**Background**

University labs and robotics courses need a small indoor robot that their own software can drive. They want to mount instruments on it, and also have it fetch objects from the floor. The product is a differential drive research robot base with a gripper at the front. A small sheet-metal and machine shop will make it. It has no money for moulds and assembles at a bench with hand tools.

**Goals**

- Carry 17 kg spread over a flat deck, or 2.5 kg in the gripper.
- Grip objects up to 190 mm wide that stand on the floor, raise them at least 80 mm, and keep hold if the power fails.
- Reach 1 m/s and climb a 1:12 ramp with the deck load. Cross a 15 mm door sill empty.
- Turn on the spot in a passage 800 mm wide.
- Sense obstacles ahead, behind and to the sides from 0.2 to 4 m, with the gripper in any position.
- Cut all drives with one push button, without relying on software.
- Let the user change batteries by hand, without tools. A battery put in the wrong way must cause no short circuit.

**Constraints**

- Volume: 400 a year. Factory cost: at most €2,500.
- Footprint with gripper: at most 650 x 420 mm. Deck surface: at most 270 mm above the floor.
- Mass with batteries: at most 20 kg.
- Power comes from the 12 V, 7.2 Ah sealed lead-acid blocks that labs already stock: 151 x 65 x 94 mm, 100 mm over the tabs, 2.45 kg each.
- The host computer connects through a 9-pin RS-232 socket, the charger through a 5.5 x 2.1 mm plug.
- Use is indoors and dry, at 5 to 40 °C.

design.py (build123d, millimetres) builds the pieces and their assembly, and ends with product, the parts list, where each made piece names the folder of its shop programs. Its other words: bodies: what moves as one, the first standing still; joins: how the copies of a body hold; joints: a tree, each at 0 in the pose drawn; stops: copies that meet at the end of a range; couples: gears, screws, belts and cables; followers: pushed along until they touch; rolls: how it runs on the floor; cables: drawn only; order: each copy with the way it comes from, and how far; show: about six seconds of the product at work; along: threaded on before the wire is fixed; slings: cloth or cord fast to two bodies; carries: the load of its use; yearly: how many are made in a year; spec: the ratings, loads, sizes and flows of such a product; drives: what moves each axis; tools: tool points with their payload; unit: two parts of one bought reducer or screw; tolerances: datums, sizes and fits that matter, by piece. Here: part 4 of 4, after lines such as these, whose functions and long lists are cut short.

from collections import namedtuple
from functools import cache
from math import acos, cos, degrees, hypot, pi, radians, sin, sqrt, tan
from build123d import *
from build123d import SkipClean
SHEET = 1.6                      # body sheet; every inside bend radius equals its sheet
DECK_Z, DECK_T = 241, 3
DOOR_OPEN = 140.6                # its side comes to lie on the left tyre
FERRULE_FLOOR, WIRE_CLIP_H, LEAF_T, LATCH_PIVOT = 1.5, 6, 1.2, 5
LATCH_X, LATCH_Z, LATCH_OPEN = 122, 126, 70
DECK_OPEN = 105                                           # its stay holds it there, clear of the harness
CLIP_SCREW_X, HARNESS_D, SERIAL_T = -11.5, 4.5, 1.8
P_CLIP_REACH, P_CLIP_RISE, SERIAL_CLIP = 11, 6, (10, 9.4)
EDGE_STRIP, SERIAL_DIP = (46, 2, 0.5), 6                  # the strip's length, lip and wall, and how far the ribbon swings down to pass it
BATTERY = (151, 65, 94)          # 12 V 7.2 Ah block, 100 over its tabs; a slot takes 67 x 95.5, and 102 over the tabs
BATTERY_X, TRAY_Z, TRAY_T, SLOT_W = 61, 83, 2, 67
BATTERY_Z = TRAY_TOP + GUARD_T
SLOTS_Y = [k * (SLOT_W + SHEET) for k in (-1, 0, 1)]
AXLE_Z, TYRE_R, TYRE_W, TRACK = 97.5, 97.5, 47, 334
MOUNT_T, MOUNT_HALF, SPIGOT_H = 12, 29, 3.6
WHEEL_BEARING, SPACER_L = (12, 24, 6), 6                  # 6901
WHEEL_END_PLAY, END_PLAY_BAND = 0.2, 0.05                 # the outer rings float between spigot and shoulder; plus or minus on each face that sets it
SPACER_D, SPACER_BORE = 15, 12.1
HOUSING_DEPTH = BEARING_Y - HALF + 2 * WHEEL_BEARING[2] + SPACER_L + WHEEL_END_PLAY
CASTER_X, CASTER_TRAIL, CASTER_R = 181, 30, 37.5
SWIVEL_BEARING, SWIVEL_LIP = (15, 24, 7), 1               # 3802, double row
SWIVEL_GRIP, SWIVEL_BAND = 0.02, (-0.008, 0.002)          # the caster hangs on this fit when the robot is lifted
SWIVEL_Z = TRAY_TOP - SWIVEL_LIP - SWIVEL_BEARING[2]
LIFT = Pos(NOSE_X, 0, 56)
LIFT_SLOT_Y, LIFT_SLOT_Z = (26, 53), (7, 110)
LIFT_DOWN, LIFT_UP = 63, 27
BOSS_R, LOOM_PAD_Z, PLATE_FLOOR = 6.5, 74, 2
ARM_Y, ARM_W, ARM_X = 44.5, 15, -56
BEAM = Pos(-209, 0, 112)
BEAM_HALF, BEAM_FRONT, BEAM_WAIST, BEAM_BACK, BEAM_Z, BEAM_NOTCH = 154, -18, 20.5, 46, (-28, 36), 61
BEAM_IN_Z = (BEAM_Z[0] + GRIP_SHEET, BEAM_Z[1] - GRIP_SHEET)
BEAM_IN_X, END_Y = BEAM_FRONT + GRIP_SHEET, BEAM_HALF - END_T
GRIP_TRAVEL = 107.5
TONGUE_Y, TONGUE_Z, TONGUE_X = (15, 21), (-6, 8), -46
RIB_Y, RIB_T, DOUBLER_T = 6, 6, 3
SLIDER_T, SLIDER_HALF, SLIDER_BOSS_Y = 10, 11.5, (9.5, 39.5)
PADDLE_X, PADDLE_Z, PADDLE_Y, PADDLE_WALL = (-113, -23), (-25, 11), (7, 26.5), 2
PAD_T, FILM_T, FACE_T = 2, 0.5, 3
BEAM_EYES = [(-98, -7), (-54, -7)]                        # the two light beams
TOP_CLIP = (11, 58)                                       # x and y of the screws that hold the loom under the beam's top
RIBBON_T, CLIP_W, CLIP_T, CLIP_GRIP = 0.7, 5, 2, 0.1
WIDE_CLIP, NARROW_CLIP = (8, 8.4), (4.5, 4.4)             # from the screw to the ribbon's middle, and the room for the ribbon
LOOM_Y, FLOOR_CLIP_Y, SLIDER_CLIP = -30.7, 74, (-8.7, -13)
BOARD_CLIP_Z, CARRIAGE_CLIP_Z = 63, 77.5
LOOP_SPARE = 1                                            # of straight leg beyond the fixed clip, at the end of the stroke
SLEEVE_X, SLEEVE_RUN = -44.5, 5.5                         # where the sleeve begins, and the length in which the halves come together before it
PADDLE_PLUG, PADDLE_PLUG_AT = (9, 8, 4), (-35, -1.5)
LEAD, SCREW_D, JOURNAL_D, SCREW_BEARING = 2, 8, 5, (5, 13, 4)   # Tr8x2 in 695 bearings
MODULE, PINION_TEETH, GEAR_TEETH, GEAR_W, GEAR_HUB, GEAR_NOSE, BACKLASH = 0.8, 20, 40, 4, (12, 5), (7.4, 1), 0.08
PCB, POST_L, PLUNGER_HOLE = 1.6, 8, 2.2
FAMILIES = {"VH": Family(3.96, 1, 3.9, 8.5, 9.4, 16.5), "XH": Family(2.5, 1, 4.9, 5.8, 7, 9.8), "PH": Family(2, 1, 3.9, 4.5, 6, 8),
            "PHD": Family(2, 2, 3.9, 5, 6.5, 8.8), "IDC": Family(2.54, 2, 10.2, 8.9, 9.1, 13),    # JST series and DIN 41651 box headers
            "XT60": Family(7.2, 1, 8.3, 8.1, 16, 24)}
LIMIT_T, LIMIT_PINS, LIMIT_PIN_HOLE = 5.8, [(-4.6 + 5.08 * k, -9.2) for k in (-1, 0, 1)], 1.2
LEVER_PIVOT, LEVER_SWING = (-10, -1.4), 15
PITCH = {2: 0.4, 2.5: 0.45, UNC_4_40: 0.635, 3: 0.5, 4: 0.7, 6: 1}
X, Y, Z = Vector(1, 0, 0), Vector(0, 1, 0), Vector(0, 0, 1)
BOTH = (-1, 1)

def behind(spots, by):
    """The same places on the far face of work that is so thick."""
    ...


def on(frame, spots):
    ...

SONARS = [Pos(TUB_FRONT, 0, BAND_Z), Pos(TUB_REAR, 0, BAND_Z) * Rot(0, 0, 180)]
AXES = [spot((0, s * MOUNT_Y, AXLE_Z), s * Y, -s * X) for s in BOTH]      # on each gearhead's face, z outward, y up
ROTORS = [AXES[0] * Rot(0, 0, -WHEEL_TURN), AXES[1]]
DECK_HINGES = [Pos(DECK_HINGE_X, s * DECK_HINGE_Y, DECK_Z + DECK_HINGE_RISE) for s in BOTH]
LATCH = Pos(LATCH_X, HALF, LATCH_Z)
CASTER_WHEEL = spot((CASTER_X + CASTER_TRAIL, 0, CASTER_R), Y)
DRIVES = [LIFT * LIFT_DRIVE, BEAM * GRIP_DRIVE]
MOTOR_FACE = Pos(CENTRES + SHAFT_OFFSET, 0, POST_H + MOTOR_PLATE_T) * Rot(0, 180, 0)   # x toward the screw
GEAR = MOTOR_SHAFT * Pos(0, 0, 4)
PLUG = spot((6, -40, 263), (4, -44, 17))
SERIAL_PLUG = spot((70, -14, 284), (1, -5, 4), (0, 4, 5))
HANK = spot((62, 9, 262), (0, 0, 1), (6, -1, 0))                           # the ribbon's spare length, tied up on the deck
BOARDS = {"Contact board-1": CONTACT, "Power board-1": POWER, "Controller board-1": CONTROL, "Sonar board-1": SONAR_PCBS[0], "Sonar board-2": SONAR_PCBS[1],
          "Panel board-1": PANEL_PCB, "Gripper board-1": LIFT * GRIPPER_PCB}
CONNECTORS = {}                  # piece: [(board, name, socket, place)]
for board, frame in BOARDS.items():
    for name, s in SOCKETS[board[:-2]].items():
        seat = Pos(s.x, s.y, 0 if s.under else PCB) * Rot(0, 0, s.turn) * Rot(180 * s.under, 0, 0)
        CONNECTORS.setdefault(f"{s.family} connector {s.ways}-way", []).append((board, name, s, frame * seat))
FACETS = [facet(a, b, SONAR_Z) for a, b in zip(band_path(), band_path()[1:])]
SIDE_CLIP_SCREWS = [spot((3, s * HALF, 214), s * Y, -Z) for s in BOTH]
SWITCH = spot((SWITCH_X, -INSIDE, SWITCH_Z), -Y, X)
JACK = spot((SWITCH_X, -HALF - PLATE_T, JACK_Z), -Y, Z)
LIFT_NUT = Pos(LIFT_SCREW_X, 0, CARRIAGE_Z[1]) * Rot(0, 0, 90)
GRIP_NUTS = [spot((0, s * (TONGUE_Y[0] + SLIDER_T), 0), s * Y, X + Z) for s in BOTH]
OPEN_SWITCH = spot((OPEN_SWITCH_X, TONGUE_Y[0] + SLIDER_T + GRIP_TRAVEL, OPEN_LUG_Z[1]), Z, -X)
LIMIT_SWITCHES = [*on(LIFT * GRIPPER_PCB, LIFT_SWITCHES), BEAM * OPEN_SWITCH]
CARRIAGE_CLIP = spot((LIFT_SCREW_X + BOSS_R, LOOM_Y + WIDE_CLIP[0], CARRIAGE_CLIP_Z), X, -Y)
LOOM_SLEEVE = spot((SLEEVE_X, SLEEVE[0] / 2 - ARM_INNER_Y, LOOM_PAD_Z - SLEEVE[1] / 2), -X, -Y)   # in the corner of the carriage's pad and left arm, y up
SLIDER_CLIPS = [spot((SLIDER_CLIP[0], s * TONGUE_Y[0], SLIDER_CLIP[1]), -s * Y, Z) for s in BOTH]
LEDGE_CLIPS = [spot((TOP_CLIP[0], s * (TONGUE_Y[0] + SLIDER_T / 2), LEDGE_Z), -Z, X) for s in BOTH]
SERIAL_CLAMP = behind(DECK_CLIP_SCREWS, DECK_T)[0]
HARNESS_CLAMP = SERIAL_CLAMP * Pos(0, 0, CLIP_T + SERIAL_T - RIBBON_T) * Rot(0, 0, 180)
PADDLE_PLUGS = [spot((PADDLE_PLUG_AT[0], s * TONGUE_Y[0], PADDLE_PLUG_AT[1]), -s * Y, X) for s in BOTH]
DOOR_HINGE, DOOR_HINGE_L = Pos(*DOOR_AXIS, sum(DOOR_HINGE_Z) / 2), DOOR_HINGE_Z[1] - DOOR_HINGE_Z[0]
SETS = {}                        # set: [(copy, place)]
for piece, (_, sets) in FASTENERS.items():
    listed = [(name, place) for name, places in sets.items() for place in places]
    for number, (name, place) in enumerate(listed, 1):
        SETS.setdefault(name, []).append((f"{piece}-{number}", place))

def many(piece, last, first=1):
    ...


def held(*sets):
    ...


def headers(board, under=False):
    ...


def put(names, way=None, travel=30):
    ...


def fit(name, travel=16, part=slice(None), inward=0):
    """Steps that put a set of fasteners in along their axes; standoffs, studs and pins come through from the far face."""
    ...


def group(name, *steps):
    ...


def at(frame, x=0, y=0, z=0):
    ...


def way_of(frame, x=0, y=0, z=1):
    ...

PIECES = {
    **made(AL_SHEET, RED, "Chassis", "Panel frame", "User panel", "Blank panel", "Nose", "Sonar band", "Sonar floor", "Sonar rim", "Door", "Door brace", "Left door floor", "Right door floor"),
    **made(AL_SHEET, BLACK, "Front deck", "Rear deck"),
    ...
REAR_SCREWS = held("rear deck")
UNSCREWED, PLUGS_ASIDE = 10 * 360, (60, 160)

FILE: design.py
ROUND_ROOT, SERIAL_ROOT = Vector(8.5, -P_CLIP_REACH, DECK_Z + 3.5), Vector(14, 16, DECK_Z + 13)   # where the harness's two ends stand out of the port


def wheel_body(k):
    return [f"{p}-{k}" for p in ("Axle", "Drive motor shaft", "Motor key", "Key", "Wheel centre", "Rim ring", "Tyre", "Wheel washer", "Wheel bolt")] + \
        many("Wheel bearing inner ring", 2 * k, 2 * k - 1) + many("Bearing spacer", 2 * k, 2 * k - 1) + held(f"ring {k}")


def paddle_body(k, side, eye):
    return [f"{side} slider-1", f"{side} paddle-1", f"{side} grip nut-1", f"Paddle face-{k}", f"Contact sensor-{k}", f"Pad-{k}", *many(eye, 2),
            f"Paddle plug-{k}", f"Narrow ribbon clip-{k + 4}", f"Narrow ribbon clip-{k + 6}", *many("Bush", 4 * k + 4, 4 * k + 1),
            *held(*[f"{side.lower()} {part}" for part in ("nut", "tongue", "face", "clip")], f"on Paddle face-{k}")]


BODIES = {
    "frame": ["Chassis-1"], "left wheel": wheel_body(1), "right wheel": wheel_body(2),
    "caster fork": ["Caster fork-1", "Kingpin-1", "Swivel bearing inner ring-1", "Caster tube-1", *held("kingpin", "caster bolt", "caster bolt nut")],
    "caster wheel": ["Caster hub-1", "Caster tyre-1"],
    "beam": ["Carriage-1", "Lift nut-1", *many("Bush", 4), *many("Hanger", 2), *many("Bracket", 2), "Beam shell-1", "Beam back-1", "Left end plate-1", "Right end plate-1",
             "Beam rib-1", "Doubler-1", *many("Grip rod", 2), "Grip motor plate-1", "Grip motor-1", *many("Screw bearing outer ring", 4, 3), "Limit switch-3",
             "Wide ribbon clip-1", "Loom sleeve-1", *many("Narrow ribbon clip", 4), *held("carriage clip", "beam clips", "beam clip nuts"),
             *held("lift nut", "hangers", "brackets", "bracket feet", "beam shell", "beam back", "doubler", "rods", "grip posts", "grip motor", "open switch")],
    "lift screw": ["Lift screw-1", "Pinion-1", "Screw spacer-1", held("pinion sets")[0], *many("Screw bearing inner ring", 2)],
    "lift rotor": ["Lift motor shaft-1", "Motor gear-1", held("gear sets")[0]],
    "grip screw": ["Grip screw-1", "Pinion-2", "Screw spacer-2", held("pinion sets")[1], *many("Screw bearing inner ring", 4, 3)],
    "grip rotor": ["Grip motor shaft-1", "Motor gear-2", held("gear sets")[1]],
    "left paddle": paddle_body(1, "Left", "Beam emitter"), "right paddle": paddle_body(2, "Right", "Beam receiver"),
    "door": ["Door-1", "Door brace-1", "Left door floor-1", "Right door floor-1", "Door pad-1", "Door hinge flap-1", "Switch plate-1", "Power switch-1", "Charge socket-1", "Handle-1",
             *many("Ferrule", 2), "Latch keeper-1",
             *held("door floors", "switch", "keeper", "handle", "door hinge nuts", "jack nut", "in Left door floor-1", "in Right door floor-1", "on Door-1")],
    "latch lever": ["Latch lever-1"], **{f"battery {k}": [f"Battery-{k}", f"Pull tab-{k}"] for k in (1, 2, 3)},
    "rear deck": ["Rear deck-1", *many("Deck hinge flap", 2), *held("deck flaps", "flap nuts", "on Rear deck-1", "stay nut")],
    **{f"limit lever {k}": [f"Limit lever-{k}"] for k in (1, 2, 3)},
    "round plug": ["Round plug-1", "Round plug face-1"], "serial lead": ["Serial plug-1", "Hank band-1"],
    **{f"deck screw {k}": [copy] for k, copy in enumerate(REAR_SCREWS, 1)},
}

PANEL_PARTS = [*many("Aux button", 2), "Reset button-1", "Motors button-1", *many("Red lamp", 4), "Green lamp-1", *many("Amber lamp", 2), "Host socket-1"]

JOINS = [
    *[[copy, name[3:].removesuffix(" face"), "press"] for name in SETS if name[:3] in ("in ", "on ") for copy in held(name)],
    *[[pin, "Lift back-1", "press"] for pin in held("pins")],
    *[[f"Panel frame-{k}", "Chassis-1", "weld"] for k in (1, 2)],                                  # spot welds in the wide laps, TIG tacks at the rear
    *[[f"Sonar {part}-{k}", f"Sonar band-{k}", "weld"] for k in (1, 2) for part in ("floor", "rim")],   # TIG stitches
    ["Door brace-1", "Door-1", "weld"],                                                            # TIG stitches
    ["Swivel bearing outer ring-1", "Caster mount-1", "press"], ["Swivel bearing inner ring-1", "Kingpin-1", "press"],
    *[[f"Sonar case-{k}", f"Sonar band-{(k + 7) // 8}", "glue"] for k in range(1, 17)],            # silicone under the flange
    ["Cable bezel-1", "Front deck-1", "glue"], ["Edge strip-1", "Front deck-1", "glue"], ["Door pad-1", "Door-1", "glue"],
    ["Loom sleeve-1", "Carriage-1", "glue"],                                                       # a bead of polyurethane along the arm
    ["Sonar guard-1", "Sonar floor-2", "glue"], *[[f"Paddle plug-{k}", f"{side} slider-1", "glue"] for k, side in ((1, "Left"), (2, "Right"))],
    *[[*pair, "glue"] for k in (1, 2, 3) for pair in (
        (f"Terminal guard-{k}", "Battery box-1"), (f"Tray liner-{k}", "Battery tray-1"), (f"Pull tab-{k}", f"Battery-{k}"),
        (f"Battery rail-{k}", f"Terminal guard-{k}"), (f"Battery rail-{k + 3}", "Sonar guard-1"))],
    *[[f"{a}-{k}", f"{b}-{k}", "glue"] for k in (1, 2) for a, b in (("Contact sensor", "Paddle face"), ("Pad", "Contact sensor"))],
    *[[eye, f"Paddle face-{k}", "glue"] for k, kind in ((1, "Beam emitter"), (2, "Beam receiver")) for eye in many(kind, 2)],
    *[[part, "Panel board-1", "solder"] for part in PANEL_PARTS],
    *[[part, board, "solder"] for board in BOARDS for part in headers(board) + headers(board, True)],
    *[[part, "Contact board-1", "solder"] for part in many("Battery contact", 6)],
    *[[part, "Gripper board-1", "solder"] for part in many("Limit switch", 2)],
    *[[f"Tyre-{k}", f"Wheel centre-{k}", "press"] for k in (1, 2)],                                # pushed up the rim's lead-in
    *[[f"Wheel bearing inner ring-{k}", f"Axle-{(k + 1) // 2}", "press"] for k in range(1, 5)],
    ["Screw bearing outer ring-2", "Lift cap-1", "press"],
    # at the pinions and in the lift's cap the inner ring is a push fit by hand
    *[[f"Screw bearing inner ring-{k}", screw, "press"] for k, screw in enumerate(["Lift screw-1"] * 2 + ["Grip screw-1"] * 2, 1)],
    *[[f"Bush-{k + 1}", ["Carriage-1", "Left slider-1", "Right slider-1"][k // 4], "press"] for k in range(12)],
]


def joint(name, kind, on_body, moves, point, axis, **more):
    return {"name": name, "type": kind, "on": on_body, "moves": moves, "at": point, "axis": axis, **more}


JOINTS = [
    *[joint(name, "hinge", "frame", name, (0, s * TRACK / 2, AXLE_Z), -Y) for name, s in (("left wheel", -1), ("right wheel", 1))],
    joint("caster swivel", "hinge", "frame", "caster fork", (CASTER_X, 0, TRAY_Z - 5), Z),
    joint("caster wheel", "hinge", "caster fork", "caster wheel", CASTER_WHEEL.position, -Y),
    joint("lift", "slide", "frame", "beam", at(LIFT * LIFT_NUT), Z, range=[-LIFT_DOWN, LIFT_UP]),
    joint("lift screw", "hinge", "frame", "lift screw", at(DRIVES[0]), Z),
    joint("lift rotor", "hinge", "frame", "lift rotor", at(DRIVES[0] * GEAR), Z),
    joint("grip", "slide", "beam", "right paddle", at(BEAM * GRIP_NUTS[1]), Y, range=[0, GRIP_TRAVEL]),
    joint("left paddle", "slide", "beam", "left paddle", at(BEAM * GRIP_NUTS[0]), -Y, range=[0, GRIP_TRAVEL]),
    joint("grip screw", "hinge", "beam", "grip screw", at(DRIVES[1]), Y),
    joint("grip rotor", "hinge", "beam", "grip rotor", at(DRIVES[1] * GEAR), Y),
    *[joint(f"limit lever {k}", "hinge", body, f"limit lever {k}", at(switch, *LEVER_PIVOT, LIMIT_T / 2), way_of(switch, z=-1), range=[0, LEVER_SWING])
      for k, (body, switch) in enumerate(zip(("frame", "frame", "beam"), LIMIT_SWITCHES), 1)],
    joint("latch", "hinge", "frame", "latch lever", at(LATCH, y=LATCH_PIVOT), Z, range=[0, LATCH_OPEN], holds_by=["Latch lever-1", "Latch base-1"]),
    joint("door", "hinge", "frame", "door", at(DOOR_HINGE), -Z, range=[0, DOOR_OPEN], after={"latch": LATCH_OPEN}, holds_by="hand"),
    *[joint(f"battery {k}", "slide", "frame", f"battery {k}", (BATTERY_X, y, BATTERY_Z), X, range=[0, BATTERY[0]], comes_out=True, after={"latch": LATCH_OPEN, "door": DOOR_OPEN})
      for k, y in enumerate(SLOTS_Y, 1)],
    *[joint(f"deck screw {k}", "screw", "frame", f"deck screw {k}", place.position, Z, pitch=PITCH[3], range=[0, UNSCREWED], comes_out=True)
      for k, (_, place) in enumerate(SETS["rear deck"], 1)],
    # the harness's free ends stand on their leads, and are swung forward about them before the deck is opened; that draws no lead out
    joint("round plug", "hinge", "frame", "round plug", ROUND_ROOT, -Z, range=[0, PLUGS_ASIDE[0]], slack=True),
    joint("serial lead", "hinge", "frame", "serial lead", SERIAL_ROOT, Z, range=[0, PLUGS_ASIDE[1]], slack=True),
    joint("rear deck", "hinge", "frame", "rear deck", at(DECK_HINGES[0]), -Y, range=[0, DECK_OPEN], holds_by="hand",
          after={"round plug": PLUGS_ASIDE[0], "serial lead": PLUGS_ASIDE[1], **{f"deck screw {k}": UNSCREWED for k in range(1, 5)}}),
]


def populated(board, *more):
    """A board with its headers and other hand-soldered parts."""
    up = way_of(BOARDS[board])
    sides = [put(headers(board, under), -up if under else up, 20) for under in (False, True) if headers(board, under)]
    return group(board.lower(), put(board), sides, *more)


def drive_side(k, side):
    out = BOTH[k - 1] * Y
    rings = lambda n: [f"Wheel bearing inner ring-{n}", f"Wheel bearing outer ring-{n}"]
    return [
        group(f"{side} motor", put([f"Drive motor-{k}", f"Drive motor shaft-{k}"]), put(f"Motor key-{k}", way_of(ROTORS[k - 1], 1, 0, 0), 10),
              put(f"Motor mount-{k}", out), fit(f"{side} motor", 24)),
        {"put": [f"@{side} motor"], "path": [-10 * out, -170 * X]}, *fit("mount feet", 16, slice(2 * k - 2, 2 * k)),
        group(f"{side} axle", put(f"Axle-{k}"), put(rings(2 * k - 1), out, 50), put(f"Bearing spacer-{2 * k - 1}", out, 45),
              put(rings(2 * k), out, 40), put(f"Bearing housing-{k}", out, 50), put(f"Bearing spacer-{2 * k}", out), put(f"Key-{k}", way_of(ROTORS[k - 1], 1, 0, 0), 10)),
        put(f"@{side} axle", out), *fit("housings", 30, slice(3 * k - 3, 3 * k))]


def sonar_array(k, side):
    facets = [{"put": [f"Sonar case-{n}", f"Sonar mesh-{n}"], "path": [way_of(SONARS[k - 1] * f, z=-24), 60 * Z]} for n, f in enumerate(FACETS, 8 * k - 7)]
    return [populated(f"Sonar board-{k}"),
            group(f"{side} sonar", put(f"Sonar band-{k}"), put(f"Sonar floor-{k}", -Z, 55), put(f"Sonar rim-{k}", Z, 10), fit(f"in Sonar floor-{k}", 4, inward=40),
                  fit(f"on Sonar floor-{k}"), fit("in Sonar rim-1", 4, inward=40) if k == 1 else [put("Sonar guard-1", -Z, 10), put(many("Battery rail", 6, 4), -Z, 10)],
                  facets, put(f"@sonar board-{k}", Z, 50), fit(f"{side} sonar board", 45))]


def screw_drive(k, name):
    """The gearmotor with its plate and gear."""
    axis = way_of(DRIVES[k - 1])
    return group(f"{name.lower()} motor", put(f"{name} motor plate-1"), put([f"{name} motor-1", f"{name} motor shaft-1"], axis, 20), fit(f"{name.lower()} motor"),
                 put(f"Motor gear-{k}", -axis, 15), fit("gear sets", 10, slice(k - 1, k)))


def bearing(k, way, travel=10):
    return put([f"Screw bearing inner ring-{k}", f"Screw bearing outer ring-{k}"], way, travel)


def slider_group(k, side):
    out = BOTH[k - 1] * Y
    return group(f"{side.lower()} slider", put(f"{side} slider-1"), put([f"Bush-{4 * k + 1}", f"Bush-{4 * k + 3}"], -out, 12), put([f"Bush-{4 * k + 2}", f"Bush-{4 * k + 4}"], out, 12),
                 put(f"{side} grip nut-1", out, 25), fit(f"{side.lower()} nut", 25), put(f"Narrow ribbon clip-{k + 4}", -out, 10),
                 put(f"Narrow ribbon clip-{k + 6}", -Z, 20), fit(f"{side.lower()} clip", 25))


def paddle_steps(k, side, eye):
    out = BOTH[k - 1] * Y
    return [group(f"{side.lower()} face", put(f"Paddle face-{k}"), fit(f"on Paddle face-{k}", 25), put(many(eye, 2), out, 25), put(f"Contact sensor-{k}", -out, 5), put(f"Pad-{k}", -out, 5)),
            group(f"{side.lower()} paddle", put(f"{side} paddle-1"), put(f"@{side.lower()} face", -out, 25), fit(f"{side.lower()} face")),
            put(f"Paddle plug-{k}", -out, 10), put(f"@{side.lower()} paddle", -X), *fit(f"{side.lower()} tongue")]


ORDER = group("robot",
    put("Chassis-1"), put("Panel frame-1", Y, 30), put("Panel frame-2", -Y, 30),
    *[fit(f"in {sheet}", 4, inward=40) for sheet in ("Chassis-1", "Panel frame-1", "Panel frame-2")],
    put("P-clip-1", Y), put("P-clip-2", -Y), fit("side clips"), fit("side clip nuts", 20),
    drive_side(1, "left"), drive_side(2, "right"),

    populated("Contact board-1", put(many("Battery contact", 6), X, 10)), populated("Power board-1"), populated("Controller board-1"),
    group("box", put("Battery box-1"), fit("in Battery box-1", 6), fit("on Battery box-1"), fit("on Battery box-1 face"), put(many("Terminal guard", 3), -Z, 10),
          put("@contact board-1", X, 170), fit("contact board"), put(many("Battery rail", 3), -Z, 10)),
    # the kingpin is pressed in while the inner ring is backed through the mount's lip
    group("fork", put("Caster fork-1"), put("Kingpin-1", Z, 10), fit("kingpin", 60)),
    group("caster", put("Caster mount-1"), put(["Swivel bearing inner ring-1", "Swivel bearing outer ring-1"], -Z, 10), put("@fork", -Z, 10),
          put(["Caster tube-1", "Caster hub-1", "Caster tyre-1"], -Z, 60), fit("caster bolt", 50), fit("caster bolt nut")),
    group("tray", put("Battery tray-1"), fit("in Battery tray-1", 6), fit("on Battery tray-1"),
          put("@caster", -Z, 20), fit("caster nuts", 8), put(many("Tray liner", 3), Z, 10), put(many("Divider", 2), Z, 10)),
    group("battery bay", put("@tray"), put("@box", Z, 130), fit("tray"), put("@power board-1", Z), put("@controller board-1", Z), fit("power board"), fit("controller")),
    put("@battery bay", X, 100), fit("box feet"),

    # rear sonar and door come before nose and front sonar: a long driver reaches their screws through the open front
    sonar_array(2, "rear"), put("@rear sonar", X), fit("rear sonar", 200), put("Deck stay-1", Z, 70), fit("stay"),
    [step for k in (1, 2, 3) for step in (group(f"battery {k}", put(f"Battery-{k}"), put(f"Pull tab-{k}", X + Z, 10)), put(f"@battery {k}", X, 210))],
    [group(f"{side.lower()} door floor", put(f"{side} door floor-1"), fit(f"in {side} door floor-1", 6)) for side in ("Left", "Right")],
    group("hinge", put(["Door hinge leaf-1", "Door hinge flap-1"]), fit("in Door hinge leaf-1", 20)),
    group("door", put("Door-1"), put("Door brace-1", Z, 10), fit("on Door-1"), put("@left door floor", -Z), put("@right door floor", -Z), fit("door floors"), put("Door pad-1", -X, 90),
          put(many("Ferrule", 2), X, 10), put("Handle-1", X, 10), fit("handle"), put("Latch keeper-1", Y, 10), fit("keeper"),
          put("Switch plate-1", -Y, 10), put("Power switch-1", Y, 40), fit("switch"), put("Charge socket-1", -Y, 20), fit("jack nut", 20),
          put("@hinge", Y, 30), fit("door hinge nuts", 30)),
    # in service the door comes off by the two nuts on its studs, and the rear deck opens over fuse and boards
    put("@door", X, 140), fit("door hinge", 200), put(["Latch base-1", "Latch lever-1"], Y, 15), fit("latch"),
    group("nose", put("Nose-1"), fit("in Nose-1", 6)), put("@nose", -X, 100), fit("nose floor"),
    put("Nose skid-1", -Z, 30), fit("nose skid", 60),
    sonar_array(1, "front"), put("@front sonar", Z), fit("shelves", 60), fit("nose tabs"),

    populated("Panel board-1", put(PANEL_PARTS, -Y, 10)),
    group("user panel", put("User panel-1"), fit("on User panel-1"), put("@panel board-1", Y, 20), fit("panel board"), put(many("Jack post", 2), -Y, 10)),
    put("@user panel", -Y), fit("panels", part=slice(0, 4)),

    group("deck", put("Front deck-1"), put("Rear deck-1", X, 10), [put([f"Deck hinge leaf-{k}", f"Deck hinge flap-{k}"], -Z, 10) for k in (1, 2)],
          fit("deck leaves"), fit("deck flaps"), fit("leaf nuts", 8), fit("flap nuts", 8), fit("on Rear deck-1"), put("Cable bezel-1", Z, 10),
          put("Edge strip-1", -Z, 10), put("Serial clamp-1", -Z), put("Harness clamp-1", -Z), fit("deck clip"), fit("deck clip nut", 20)),
    put("@deck", Z), fit("front deck"), fit("rear deck"), put("Wire clip-1", Z), fit("wire clip"),
    {"put": held("stay nut"), "path": [-20 * Z, 50 * Y]}, put("Blank panel-1", Y), fit("panels", part=slice(4, 8)),
    put(["Round plug-1", "Round plug face-1"], Z), put("Serial plug-1", Z), {"put": ["Hank band-1"], "in_place": "tied"},
    [step for k, s in enumerate(BOTH, 1) for step in (
        group(f"wheel {k}", put(f"Wheel centre-{k}"), put(f"Tyre-{k}", -s * Y, 50), put(f"Rim ring-{k}", -s * Y, 10), fit(f"ring {k}")),
        put(f"@wheel {k}", s * Y, 50), put(f"Wheel washer-{k}", s * Y, 15))],
    fit("wheel bolts", 30),

    screw_drive(1, "Lift"), screw_drive(2, "Grip"), slider_group(1, "Left"), slider_group(2, "Right"),
    group("lift cap", put("Lift cap-1"), bearing(2, -Z)),
    # the cap's bearing goes onto the lift screw while the screw's bare lower end stands on the anvil; rods and base follow from below
    group("carriage", put("Carriage-1"), put(["Bush-1", "Bush-3"], -Z, 12), put(["Bush-2", "Bush-4"], Z, 12), put("Lift nut-1", Z, 25), fit("lift nut", 25),
          put("Lift screw-1", -Z, 130), put("Screw spacer-1", Z, 12), put("Pinion-1", -Z, 18), fit("pinion sets", 10, slice(0, 1)), bearing(1, -Z),
          put("@lift cap", Z, 20)),
    group("lift base", put("Lift base-1"), put("@lift motor", Z, 30), fit("lift posts", 70)),
    populated("Gripper board-1", [put([f"Limit switch-{k}", f"Limit lever-{k}"], -X, 10) for k in (1, 2)], fit("lift switches"), fit("lift switch nuts"),
              put("Wide ribbon clip-2", -X, 10), fit("board clip"), fit("board clip nut")),
    group("lift back", put("Lift back-1"), fit("pins", 10), fit("on Lift back-1"), put("@gripper board-1", -X), fit("gripper board")),
    group("lift", put("@carriage"), put(many("Lift rod", 2), -Z, 130), put("@lift base", -Z, 100),
          put("Lift shell-1", -X, 60), fit("lift shell"), fit("lift front"), put(many("Hanger", 2), -X, 10), fit("hangers")),
    group("left end", put("Left end plate-1"), put("@grip motor", Y, 30), fit("grip posts", 70)),
    group("right end", put("Right end plate-1"), put(["Limit switch-3", "Limit lever-3"], Z, 30), fit("open switch", 25)),
    group("grip train", put("Grip screw-1"), put("Beam rib-1", Y, 160), put("@left slider", -Y, 150), put("@right slider", Y, 150), put(many("Grip rod", 2), Y, 310),
          put("Pinion-2", -Y, 18), fit("pinion sets", 10, slice(1, 2)), put("Screw spacer-2", Y, 12), bearing(3, -Y), bearing(4, Y),
          put("@left end", -Y, 100), put("@right end", Y, 30), fit("rods"), put("Doubler-1", Z, 10)),
    group("beam", put("@grip train"), put("Beam shell-1", -X, 100), fit("beam shell"), fit("doubler"),
          fit("beam clips"), put(many("Narrow ribbon clip", 2), -Z, 6), put(many("Narrow ribbon clip", 4, 3), Z, 6), fit("beam clip nuts", 6),
          put("Beam back-1", X, 40), fit("beam back"), put(many("Bracket", 2), Z, 10), fit("bracket feet"),
          paddle_steps(1, "Left", "Beam emitter"), paddle_steps(2, "Right", "Beam receiver")),
    # the loom is built into the beam; its one plug and its sleeve go through the lift's left slot, and it is plugged in and clipped to carriage and board before the lift's back goes on
    group("gripper", put("@lift"), put("Loom sleeve-1", -X, 20), put("@beam", -X, 40), fit("brackets"), put("Wide ribbon clip-1", X, 40), fit("carriage clip", 45),
          put("@lift back", X, 30), fit("lift back")),
    put("@gripper", -X, 50), fit("gripper"),
)["steps"]


def run(body, d, corners):
    """Points and directions along straight stretches, joined by bends of 3.4 diameters' radius."""
    points = [Vector(c) for c in corners]
    ways = [(b - a).normalized() for a, b in zip(points, points[1:])]
    through = [[body, points[0], ways[0]]]
    for corner, before, after in zip(points[1:], ways, ways[1:]):
        back = 3.4 * d * tan(radians(before.get_angle(after)) / 2)
        through += [[body, corner - before * back, before], [body, corner + after * back, after]]
    return through + [[body, points[-1], ways[-1]]]


def lead(d, colour, frame, **moving):
    """Corners on the frame, then on each moving body; between two bodies the lead hangs free."""
    return {"d": d, "finish": f"{colour} plastic", "through": [p for body, corners in {"frame": frame, **moving}.items() for p in run(body.replace("_", " "), d, corners)]}


def plug(board, name, pin=0, rise=0):
    """The top of a plug, so many pitches from its middle."""
    socket, place = next(use[2:] for uses in CONNECTORS.values() for use in uses if use[:2] == (board, name))
    family = FAMILIES[socket.family]
    return at(place, pin * family.pitch, 0, family.mated + rise)


def level(point, z):
    return Vector(point.X, point.Y, z)


def hop(a, b, z):
    return [a, level(a, z), level(b, z), b]


def riser(start, low, x, end, z):
    """From under the deck's middle, up in front of the battery box and down into a plug."""
    return [start, level(start, low), (x, end.Y, low + 12), (x, end.Y, z), level(end, z), end]


def through_clip(start, side, z, lift=0):
    ring = at(behind(SIDE_CLIP_SCREWS, SHEET)[side > 0], P_CLIP_REACH, 0, P_CLIP_RISE) + lift * Z
    return [start, level(start, z), (ring.X + 46, ring.Y - 28 * side, z), ring + 22 * X, ring - 24 * X]


def power_leads():
    leads = []
    for s, colour in zip(BOTH, ("red", "black")):
        start, end = plug("Contact board-1", "battery", -s / 2), plug("Power board-1", "battery", -s / 2)
        leads.append(lead(3.4, colour, [start, start - 12 * X, level(start - 12 * X, 234), level(end, 234), end]))
        for axis, name in zip(AXES, ("left motor", "right motor")):
            leads.append(lead(2, colour, riser(at(axis, 8 * s, 18, -101), 132, 32, plug("Power board-1", name, s / 2), 223)))
        end = plug("Gripper board-1", "power", s / 2)
        leads.append(lead(1.8, "yellow" if s < 0 else "black", [*through_clip(plug("Power board-1", "gripper", s / 2), 1, 218, s), (-34, 60, 130 + s), end + 40 * X, end]))
    ends = [at(SWITCH, 0, 5, -16), at(SWITCH, 0, -5, -16), at(JACK, 2, 0, -12.5), at(JACK, -2, 0, -12.5)]
    for k, (end, colour) in enumerate(zip(ends, ("blue", "black", "orange", "black"))):
        start, x = plug("Power board-1", "switch", k - 1.5), 143 + 2.5 * k
        leads.append(lead(1.6, colour, [start, level(start, 229), (start.X, -109, 229), (start.X, -109, 150)],
                          door=[(x, -107, 104), (x, -107, end.Z), end]))
    return leads


def signal_leads():
    here = "Controller board-1"
    panel = plug("Panel board-1", "controller")
    sonar, bus, gripper = plug(here, "front sonar"), plug("Sonar board-1", "bus"), plug("Gripper board-1", "signals")
    return [
        *[lead(3, "grey", riser(at(axis, 0, 22, -107), 160, 21 + 4 * k, plug(here, name), 219)) for k, (axis, name) in enumerate(zip(AXES, ("left encoder", "right encoder")))],
        lead(1.2, "grey", hop(plug(here, "power"), plug("Power board-1", "controller"), 233)),
        lead(1.2, "grey", [panel, *hop(panel + 8 * Y, plug(here, "panel"), 218)]),
        lead(1, "grey", [sonar, level(sonar, 231), (42, sonar.Y, 231), (10, bus.Y, 222), level(bus, 222), bus]),
        lead(1, "grey", hop(plug(here, "rear sonar"), plug("Sonar board-2", "bus"), 220)),
        lead(4.5, "grey", [*through_clip(plug(here, "gripper"), -1, 227), (-32, -80, 150), gripper + 42 * X, gripper]),
        *[lead(1, colour, [at(array * f, 4 * s, 0, -13.5), at(array * f, 4 * s, 0, -24), plug(f"Sonar board-{n}", f"sonar {k}", s / 2, 7.5 + s), plug(f"Sonar board-{n}", f"sonar {k}", s / 2)])
          for n, array in enumerate(SONARS, 1) for k, f in enumerate(FACETS, 1) for s, colour in zip(BOTH, ("red", "black"))]]


def loom(offset, side, x, drop=None, row=0):
    """One strip of the ribbon: from its plug down to the board and up through the board's clip; over the lift's rolling loop to the carriage's clip;
    under the carriage, where the right half is laid under the left, and in the sleeve through the left slot; along under the beam's top to the clip of its wing,
    the single cores under the paddle's strip until they are past the hanger; and down behind the sliders to the floor."""
    start, y, skin = plug("Gripper board-1", "beam", -0.65 * offset) + row * Z, LOOM_Y + offset, RIBBON_T / 2
    under, top, floor = LOOM_PAD_Z - 2, BEAM_IN_Z[1] - skin, BEAM_IN_Z[0] + skin
    board, back, turn = -POST_L - PCB - skin, CARRIAGE_CLIP.position.X + skin, BOARD_CLIP_Z + CLIP_W / 2 + LOOP_SPARE
    foot, arch = at(LIFT, board, y, BOARD_CLIP_Z - 6), start - 3.6 * X
    loop = [start, arch, Vector(arch.X, y, foot.Z), foot, at(LIFT, board, y, turn)]
    mouth = at(LIFT * LOOM_SLEEVE, 3 * RIBBON_T * side - offset, -side * skin, -1)
    tuck, sink = (0, 0) if drop else (3 * RIBBON_T, RIBBON_T)
    bend, inside = at(LIFT, back, y, under - (side > 0) * RIBBON_T), at(BEAM, x - tuck)
    way = [at(LIFT, back, y, turn + LIFT_DOWN / 2), bend, Vector(mouth.X + SLEEVE_RUN, y, bend.Z), mouth, Vector(inside.X, mouth.Y, mouth.Z)]
    way += [Vector(inside.X, -LIFT_SLOT_Y[0], mouth.Z - sink)] if side > 0 else []
    way += [at(BEAM, x - tuck, across, top - DOUBLER_T - 1.5 - sink) for across in (-12 if side > 0 else mouth.Y, side * (ARM_Y - 3))]
    way += [at(BEAM, x, side * (TOP_CLIP[1] - 5), top)] if drop else [at(BEAM, x - tuck, side * (ARM_Y + ARM_W / 2), top - 1.5 * sink), at(BEAM, x, side * (TOP_CLIP[1] - 3), top)]
    way += [at(BEAM, x, side * (BEAM_NOTCH + 5), top)]
    return loop, way + ([at(BEAM, drop, side * (BEAM_NOTCH + 5), z) for z in (top, floor)] if drop else [])


def gripper_leads():
    leads, lane = [], TOP_CLIP[0] + NARROW_CLIP[0]
    for k, (s, colour) in enumerate(zip(BOTH, ("red", "black"))):
        tag, end = at(DRIVES[0] * MOTOR_FACE, 0, 7 * s, -65.5), plug("Gripper board-1", "lift motor", s / 2)
        leads.append(lead(1.2, colour, [tag, level(tag, end.Z), end - 7 * X, end]))
        loop, way = loom(-(4.5 + k) * RIBBON_T, -1, lane + (1.5 + k) * RIBBON_T, row=s)
        tag = at(DRIVES[1] * MOTOR_FACE, 0, 7 * s, -65.5)
        leads.append(lead(RIBBON_T, "white", loop, beam=[*way, tag + Vector(-2, 2.5, 5), tag]))
        loop, way = loom((4.5 + k) * RIBBON_T, 1, lane + (1.5 + k) * RIBBON_T, row=s)
        pin = at(BEAM * OPEN_SWITCH, *LIMIT_PINS[2 * k], LIMIT_T + 1.5)
        over = Vector(way[-1].X, pin.Y, way[-1].Z)
        leads.append(lead(RIBBON_T, "white", loop, beam=[*way[:-1], over, over - 4 * Z, pin + 3 * Z, pin]))
    for s, ledge, clip, joint_plug, body in zip(BOTH, on(BEAM, LEDGE_CLIPS), on(BEAM, SLIDER_CLIPS), on(BEAM, PADDLE_PLUGS), ("left_paddle", "right_paddle")):
        # from the floor's clip the strip rolls outward in a loop, and comes back above itself to the clip under the slider's ledge
        loop, way = loom(2 * RIBBON_T * s, s, lane - RIBBON_T, 22.5)
        gripped, held_at = [at(c, NARROW_CLIP[0], 0, RIBBON_T / 2) for c in (ledge, clip)]
        rear, front = [at(joint_plug, n * PADDLE_PLUG[0] / 2, 0, 1.6) for n in (1, -1)]
        turn, floor, corner = FLOOR_CLIP_Y + CLIP_W / 2 + LOOP_SPARE, way[-1].Z, Vector(gripped.X, held_at.Y, gripped.Z)
        # it passes the beam's window under the slider's tongue, which keeps it off the window's ends
        window = [level(at(BEAM, x, s * y), held_at.Z) for x, y in ((-SLIDER_HALF - 1, abs(held_at.Y)), (BEAM_IN_X, TONGUE_Y[0] + 2), (BEAM_FRONT - 1, TONGUE_Y[0] + 2), (PADDLE_X[1], abs(rear.Y)))]
        leads.append(lead(RIBBON_T, "#e07a3c", loop, beam=[*way, *[level(at(BEAM, lane, s * y), floor) for y in (BEAM_NOTCH + 5, turn)]],
                          **{body: [gripped + s * CLIP_W / 2 * Y, corner, held_at + 14 * X, *window, rear + 3 * X, rear]}))
        for n in BOTH:               # the paddle's own pigtail: a pair to each eye, and a pair to the contact film
            pins = [at(BEAM, x + n, s * (PAD_T + FILM_T + FACE_T + 4.8), z) for x, z in BEAM_EYES]
            ways = [[front + n * Z, front + Vector(-4, 0, n), pin + Vector(4, 3 * s, n), pin] for pin in pins]
            tab = at(BEAM, PADDLE_X[1], s * (PAD_T + 0.3), PADDLE_PLUG_AT[1] + 2 * n)
            turn = Vector(front.X - 6, 8 * s, tab.Z)
            ways.append([level(front, tab.Z), level(front - 6 * X, tab.Z), turn, Vector(tab.X, turn.Y, tab.Z), tab])
            leads += [{"d": RIBBON_T, "finish": "white plastic", "through": run(body.replace("_", " "), RIBBON_T, corners)} for corners in ways]
    return leads


def deck_harness():
    """Both ends come forward under the deck and turn back through their clamps, which take any pull, just before they rise through the port."""
    leads, ring, turn_x = [], at(HARNESS_CLAMP, P_CLIP_REACH, 0, P_CLIP_RISE), CLIP_SCREW_X - 21
    for s, board in zip(BOTH, ("Controller board-1", "Power board-1")):
        tail, end, y = at(PLUG) + s * HARNESS_D / 2 * X, plug(board, "accessory"), ring.Y + s * HARNESS_D / 2
        leads.append(lead(HARNESS_D, "#241a14", [end, level(end, 226), (39, end.Y, 226), (39, end.Y, 190), (turn_x, y, 190), (turn_x, y, ring.Z), (ROUND_ROOT.X, y, ring.Z),
                                                 (ROUND_ROOT.X, y, ROUND_ROOT.Z)], round_plug=[tail - 6 * way_of(PLUG), tail]))
    loops = [(-22, -1), (-2, -3.4), (8, -3.4), (31, -10), (31, 6), (8, 1), (-4, 1), (-25, 13.5), (-25, -5.5), (-10, -1.2), (11, -1.2)]
    for k, colour in zip(range(-2, 3), ("#e8a08c", "#e6c88c", "#9aa4b0", "#f2ece0", "#f0c8c0")):
        start, gripped, root = plug("Controller board-1", "serial", 0.7 * k), at(SERIAL_CLAMP, SERIAL_CLIP[0] + SERIAL_T * k, 0, SERIAL_T / 2), SERIAL_ROOT + SERIAL_T * k * Y
        turn, rise = gripped - 12 * X, Vector(root.X - 7, root.Y, gripped.Z - SERIAL_DIP)
        leads.append(lead(SERIAL_T, colour, [start, level(start, 218), (10, turn.Y, 218), level(turn, 218), turn, gripped + 6 * X, rise, level(rise, root.Z - 7), root],
                          serial_lead=[*[at(HANK, u, SERIAL_T * k, z) for u, z in loops], at(SERIAL_PLUG, 0, SERIAL_T * k, -17), at(SERIAL_PLUG, 0, SERIAL_T * k, -9)]))
    return leads


SCREW_TURN = 360 / LEAD          # degrees for each millimetre
product = {
    "name": "DX research robot base with gripper",
    "yearly": 400,
    "pieces": PIECES, "bodies": BODIES, "joins": JOINS, "joints": JOINTS, "order": ORDER,
    "stops": [
        {"joint": "lift", "at": -LIFT_DOWN, "between": ["Carriage-1", "Lift base-1"]}, {"joint": "lift", "at": LIFT_UP, "between": ["Carriage-1", "Lift cap-1"]},
        {"joint": "grip", "at": 0, "between": ["Pad-2", "Pad-1"]}, {"joint": "grip", "at": GRIP_TRAVEL, "between": ["Right slider-1", "Beam shell-1"]},
        {"joint": "door", "at": DOOR_OPEN, "between": ["Door-1", "Tyre-1"]}],
    "slings": [["Deck stay-1", "frame", "rear deck"]],
    "couples": [
        {"follows": "lift screw", "drive": "lift", "ratio": -SCREW_TURN, "between": ["Lift screw-1", "Lift nut-1"], "unit": True},
        {"follows": "lift rotor", "drive": "lift screw", "ratio": -PINION_TEETH / GEAR_TEETH, "between": ["Motor gear-1", "Pinion-1"]},
        {"follows": "grip screw", "drive": "grip", "ratio": -SCREW_TURN, "between": ["Grip screw-1", "Right grip nut-1"], "unit": True},
        {"follows": "left paddle", "drive": "grip screw", "ratio": -1 / SCREW_TURN, "between": ["Left grip nut-1", "Grip screw-1"], "unit": True},
        {"follows": "grip rotor", "drive": "grip screw", "ratio": -PINION_TEETH / GEAR_TEETH, "between": ["Motor gear-2", "Pinion-2"]}],
    "followers": [{"joint": f"limit lever {k}", "between": [f"Limit lever-{k}", cam], "toward": -1} for k, cam in enumerate(("Carriage-1", "Carriage-1", "Right slider-1"), 1)],
    "drives": [
        # 67 mN m x 38.3 x 0.73 at 3.2 A; the peak is at the bridge's 7 A limit
        *[{"joint": name, "by": [f"Drive motor-{k}", f"Drive motor shaft-{k}"], "rated": 1.9, "peak": 4.2, "speed": 705} for k, name in enumerate(("left wheel", "right wheel"), 1)],
        # 7 mN m x 35 (73%), geared up 2:1 (95%) into Tr8x2; screws and rods are greased (friction 0.1, so 45%); the peaks are at the bridges' 1.3 A.
        # The lift needs 36 N for beam and payload, and 26 N for its bushes (63 N at friction 0.2 with the load at the outer beam).
        {"joint": "lift", "by": ["Lift motor-1", "Lift motor shaft-1"], "rated": 120, "peak": 160, "speed": 20},
        # For each paddle. Its bushes, 24 apart, leave 1 / 1.57 of it: a squeeze of 35 N rated and 48 N at the peak, which hold 49 and 67 N on the rubber pads.
        # It closes at the peak and is then switched off; the screw locks itself.
        {"joint": "grip", "by": ["Grip motor-1", "Grip motor shaft-1"], "rated": 56, "peak": 75, "speed": 20}],
    # Rails: 12 V, 21 A at the peaks of all loads, from the batteries through a 15 A fuse for each slot, XT60 plugs and 12 AWG leads, the 20 A main fuse
    # and a transistor that the slide switch works; 5 V, 3 A, from the power board's step-down converter; 3.3 V on the controller and on the gripper board.
    # The charge socket joins behind the main fuse. A battery upside down can't pass the rails, and the tabs of one put in backward reach neither the contacts nor the door's brace.
    # Wheel motors: one DRV8245 bridge each on the power board, limited to 7 A; red and black pairs. Their encoders: controller timers, grey 4-core.
    # Motors button: clears the controller's stop latch, as a reset does; that puts both wheel bridges to sleep (the wheels coast) and cuts the 12 V of
    # lift and grip. With reset, aux buttons, lamps and host port it is on the panel's 14-way cable. No axis has a brake.
    # Sonar: a red and black pair from each transducer (foil and earthed case) to its array's relays, which switch 600 V, on 250 V rms plugs; a 10-way flat cable from each array to the controller.
    # Each array's transmitter gives 370 V peak to peak on 190 V of bias, from a capacitor of its own that draws 0.23 A at most from the 5 V.
    # Gripper: 12 V behind a 3 A fuse, on the yellow and black pair, signals on the 20-core. Lift and grip motor: one DRV8871 each on the gripper board, limited to 1.3 A.
    # Lift limits sit on that board; grip motor, open switch, light beams and contact films are on the 12-core loom, which has a plug at the board and one at each paddle.
    # Deck harness: switched 5 V (1.5 A, through a switch that limits it to 1.9 A) and 12 V (2.5 A, fused) and spare inputs on the round plug; the second serial port on the ribbon.
    "cables": power_leads() + signal_leads() + gripper_leads() + deck_harness(),
    # The batteries and their steel tray are its counterweight, and the full load needs all three: two balance 2.3 kg, and one 1.1 kg.
    # With the full load it tips at 1.1 m/s2 or down a 6.5 degree slope (0.8 m/s2 and 4.9 degrees with the load at the outer beam), and must not back over a sill;
    # the controller ramps the wheels at 0.3 m/s2, and at 0.6 at most while the paddles hold something.
    "tools": [{"on": "Right paddle-1", "at": at(BEAM, -68, 0, -7), "payload_kg": 2.5}],
    "rolls": {"along": [-1, 0, 0], "wheels": [["left wheel", "Tyre-1"], ["right wheel", "Tyre-2"], ["caster wheel", "Caster tyre-1"]]},
    "carries": [{"on": ["Front deck-1", "Rear deck-1"], "newtons": 167}],
    "show": [{"move": {"grip": GRIP_TRAVEL, "lift": -LIFT_DOWN}, "seconds": 1.6}, {"move": {"roll": 300}, "seconds": 1.2}, {"move": {"grip": 30}, "seconds": 1},
             {"move": {"lift": LIFT_UP}, "seconds": 1.3}, {"move": {"roll": 0}, "seconds": 1.2}],
    "tolerances": {"Caster mount": {"features": [{"at": [0, 0, SWIVEL_Z + SWIVEL_BEARING[2] / 2], "size": list(SWIVEL_BAND), "ra": 0.8}]},
                   # the three faces that set the wheel bearings' end play
                   **{piece: {"features": [{"at": [r, 0, z], "place": END_PLAY_BAND}]} for piece, r, z in (
                       ("Bearing housing", WHEEL_BEARING[1] / 2 - 1, HOUSING_DEPTH), ("Motor mount", WHEEL_BEARING[1] / 2 - 1, MOUNT_T + SPIGOT_H),
                       ("Bearing spacer", (SPACER_D + SPACER_BORE) / 4, SPACER_L))}},
    "spec": {"grams": 15050, "size": [589, 381, None], "volts": 12},
}
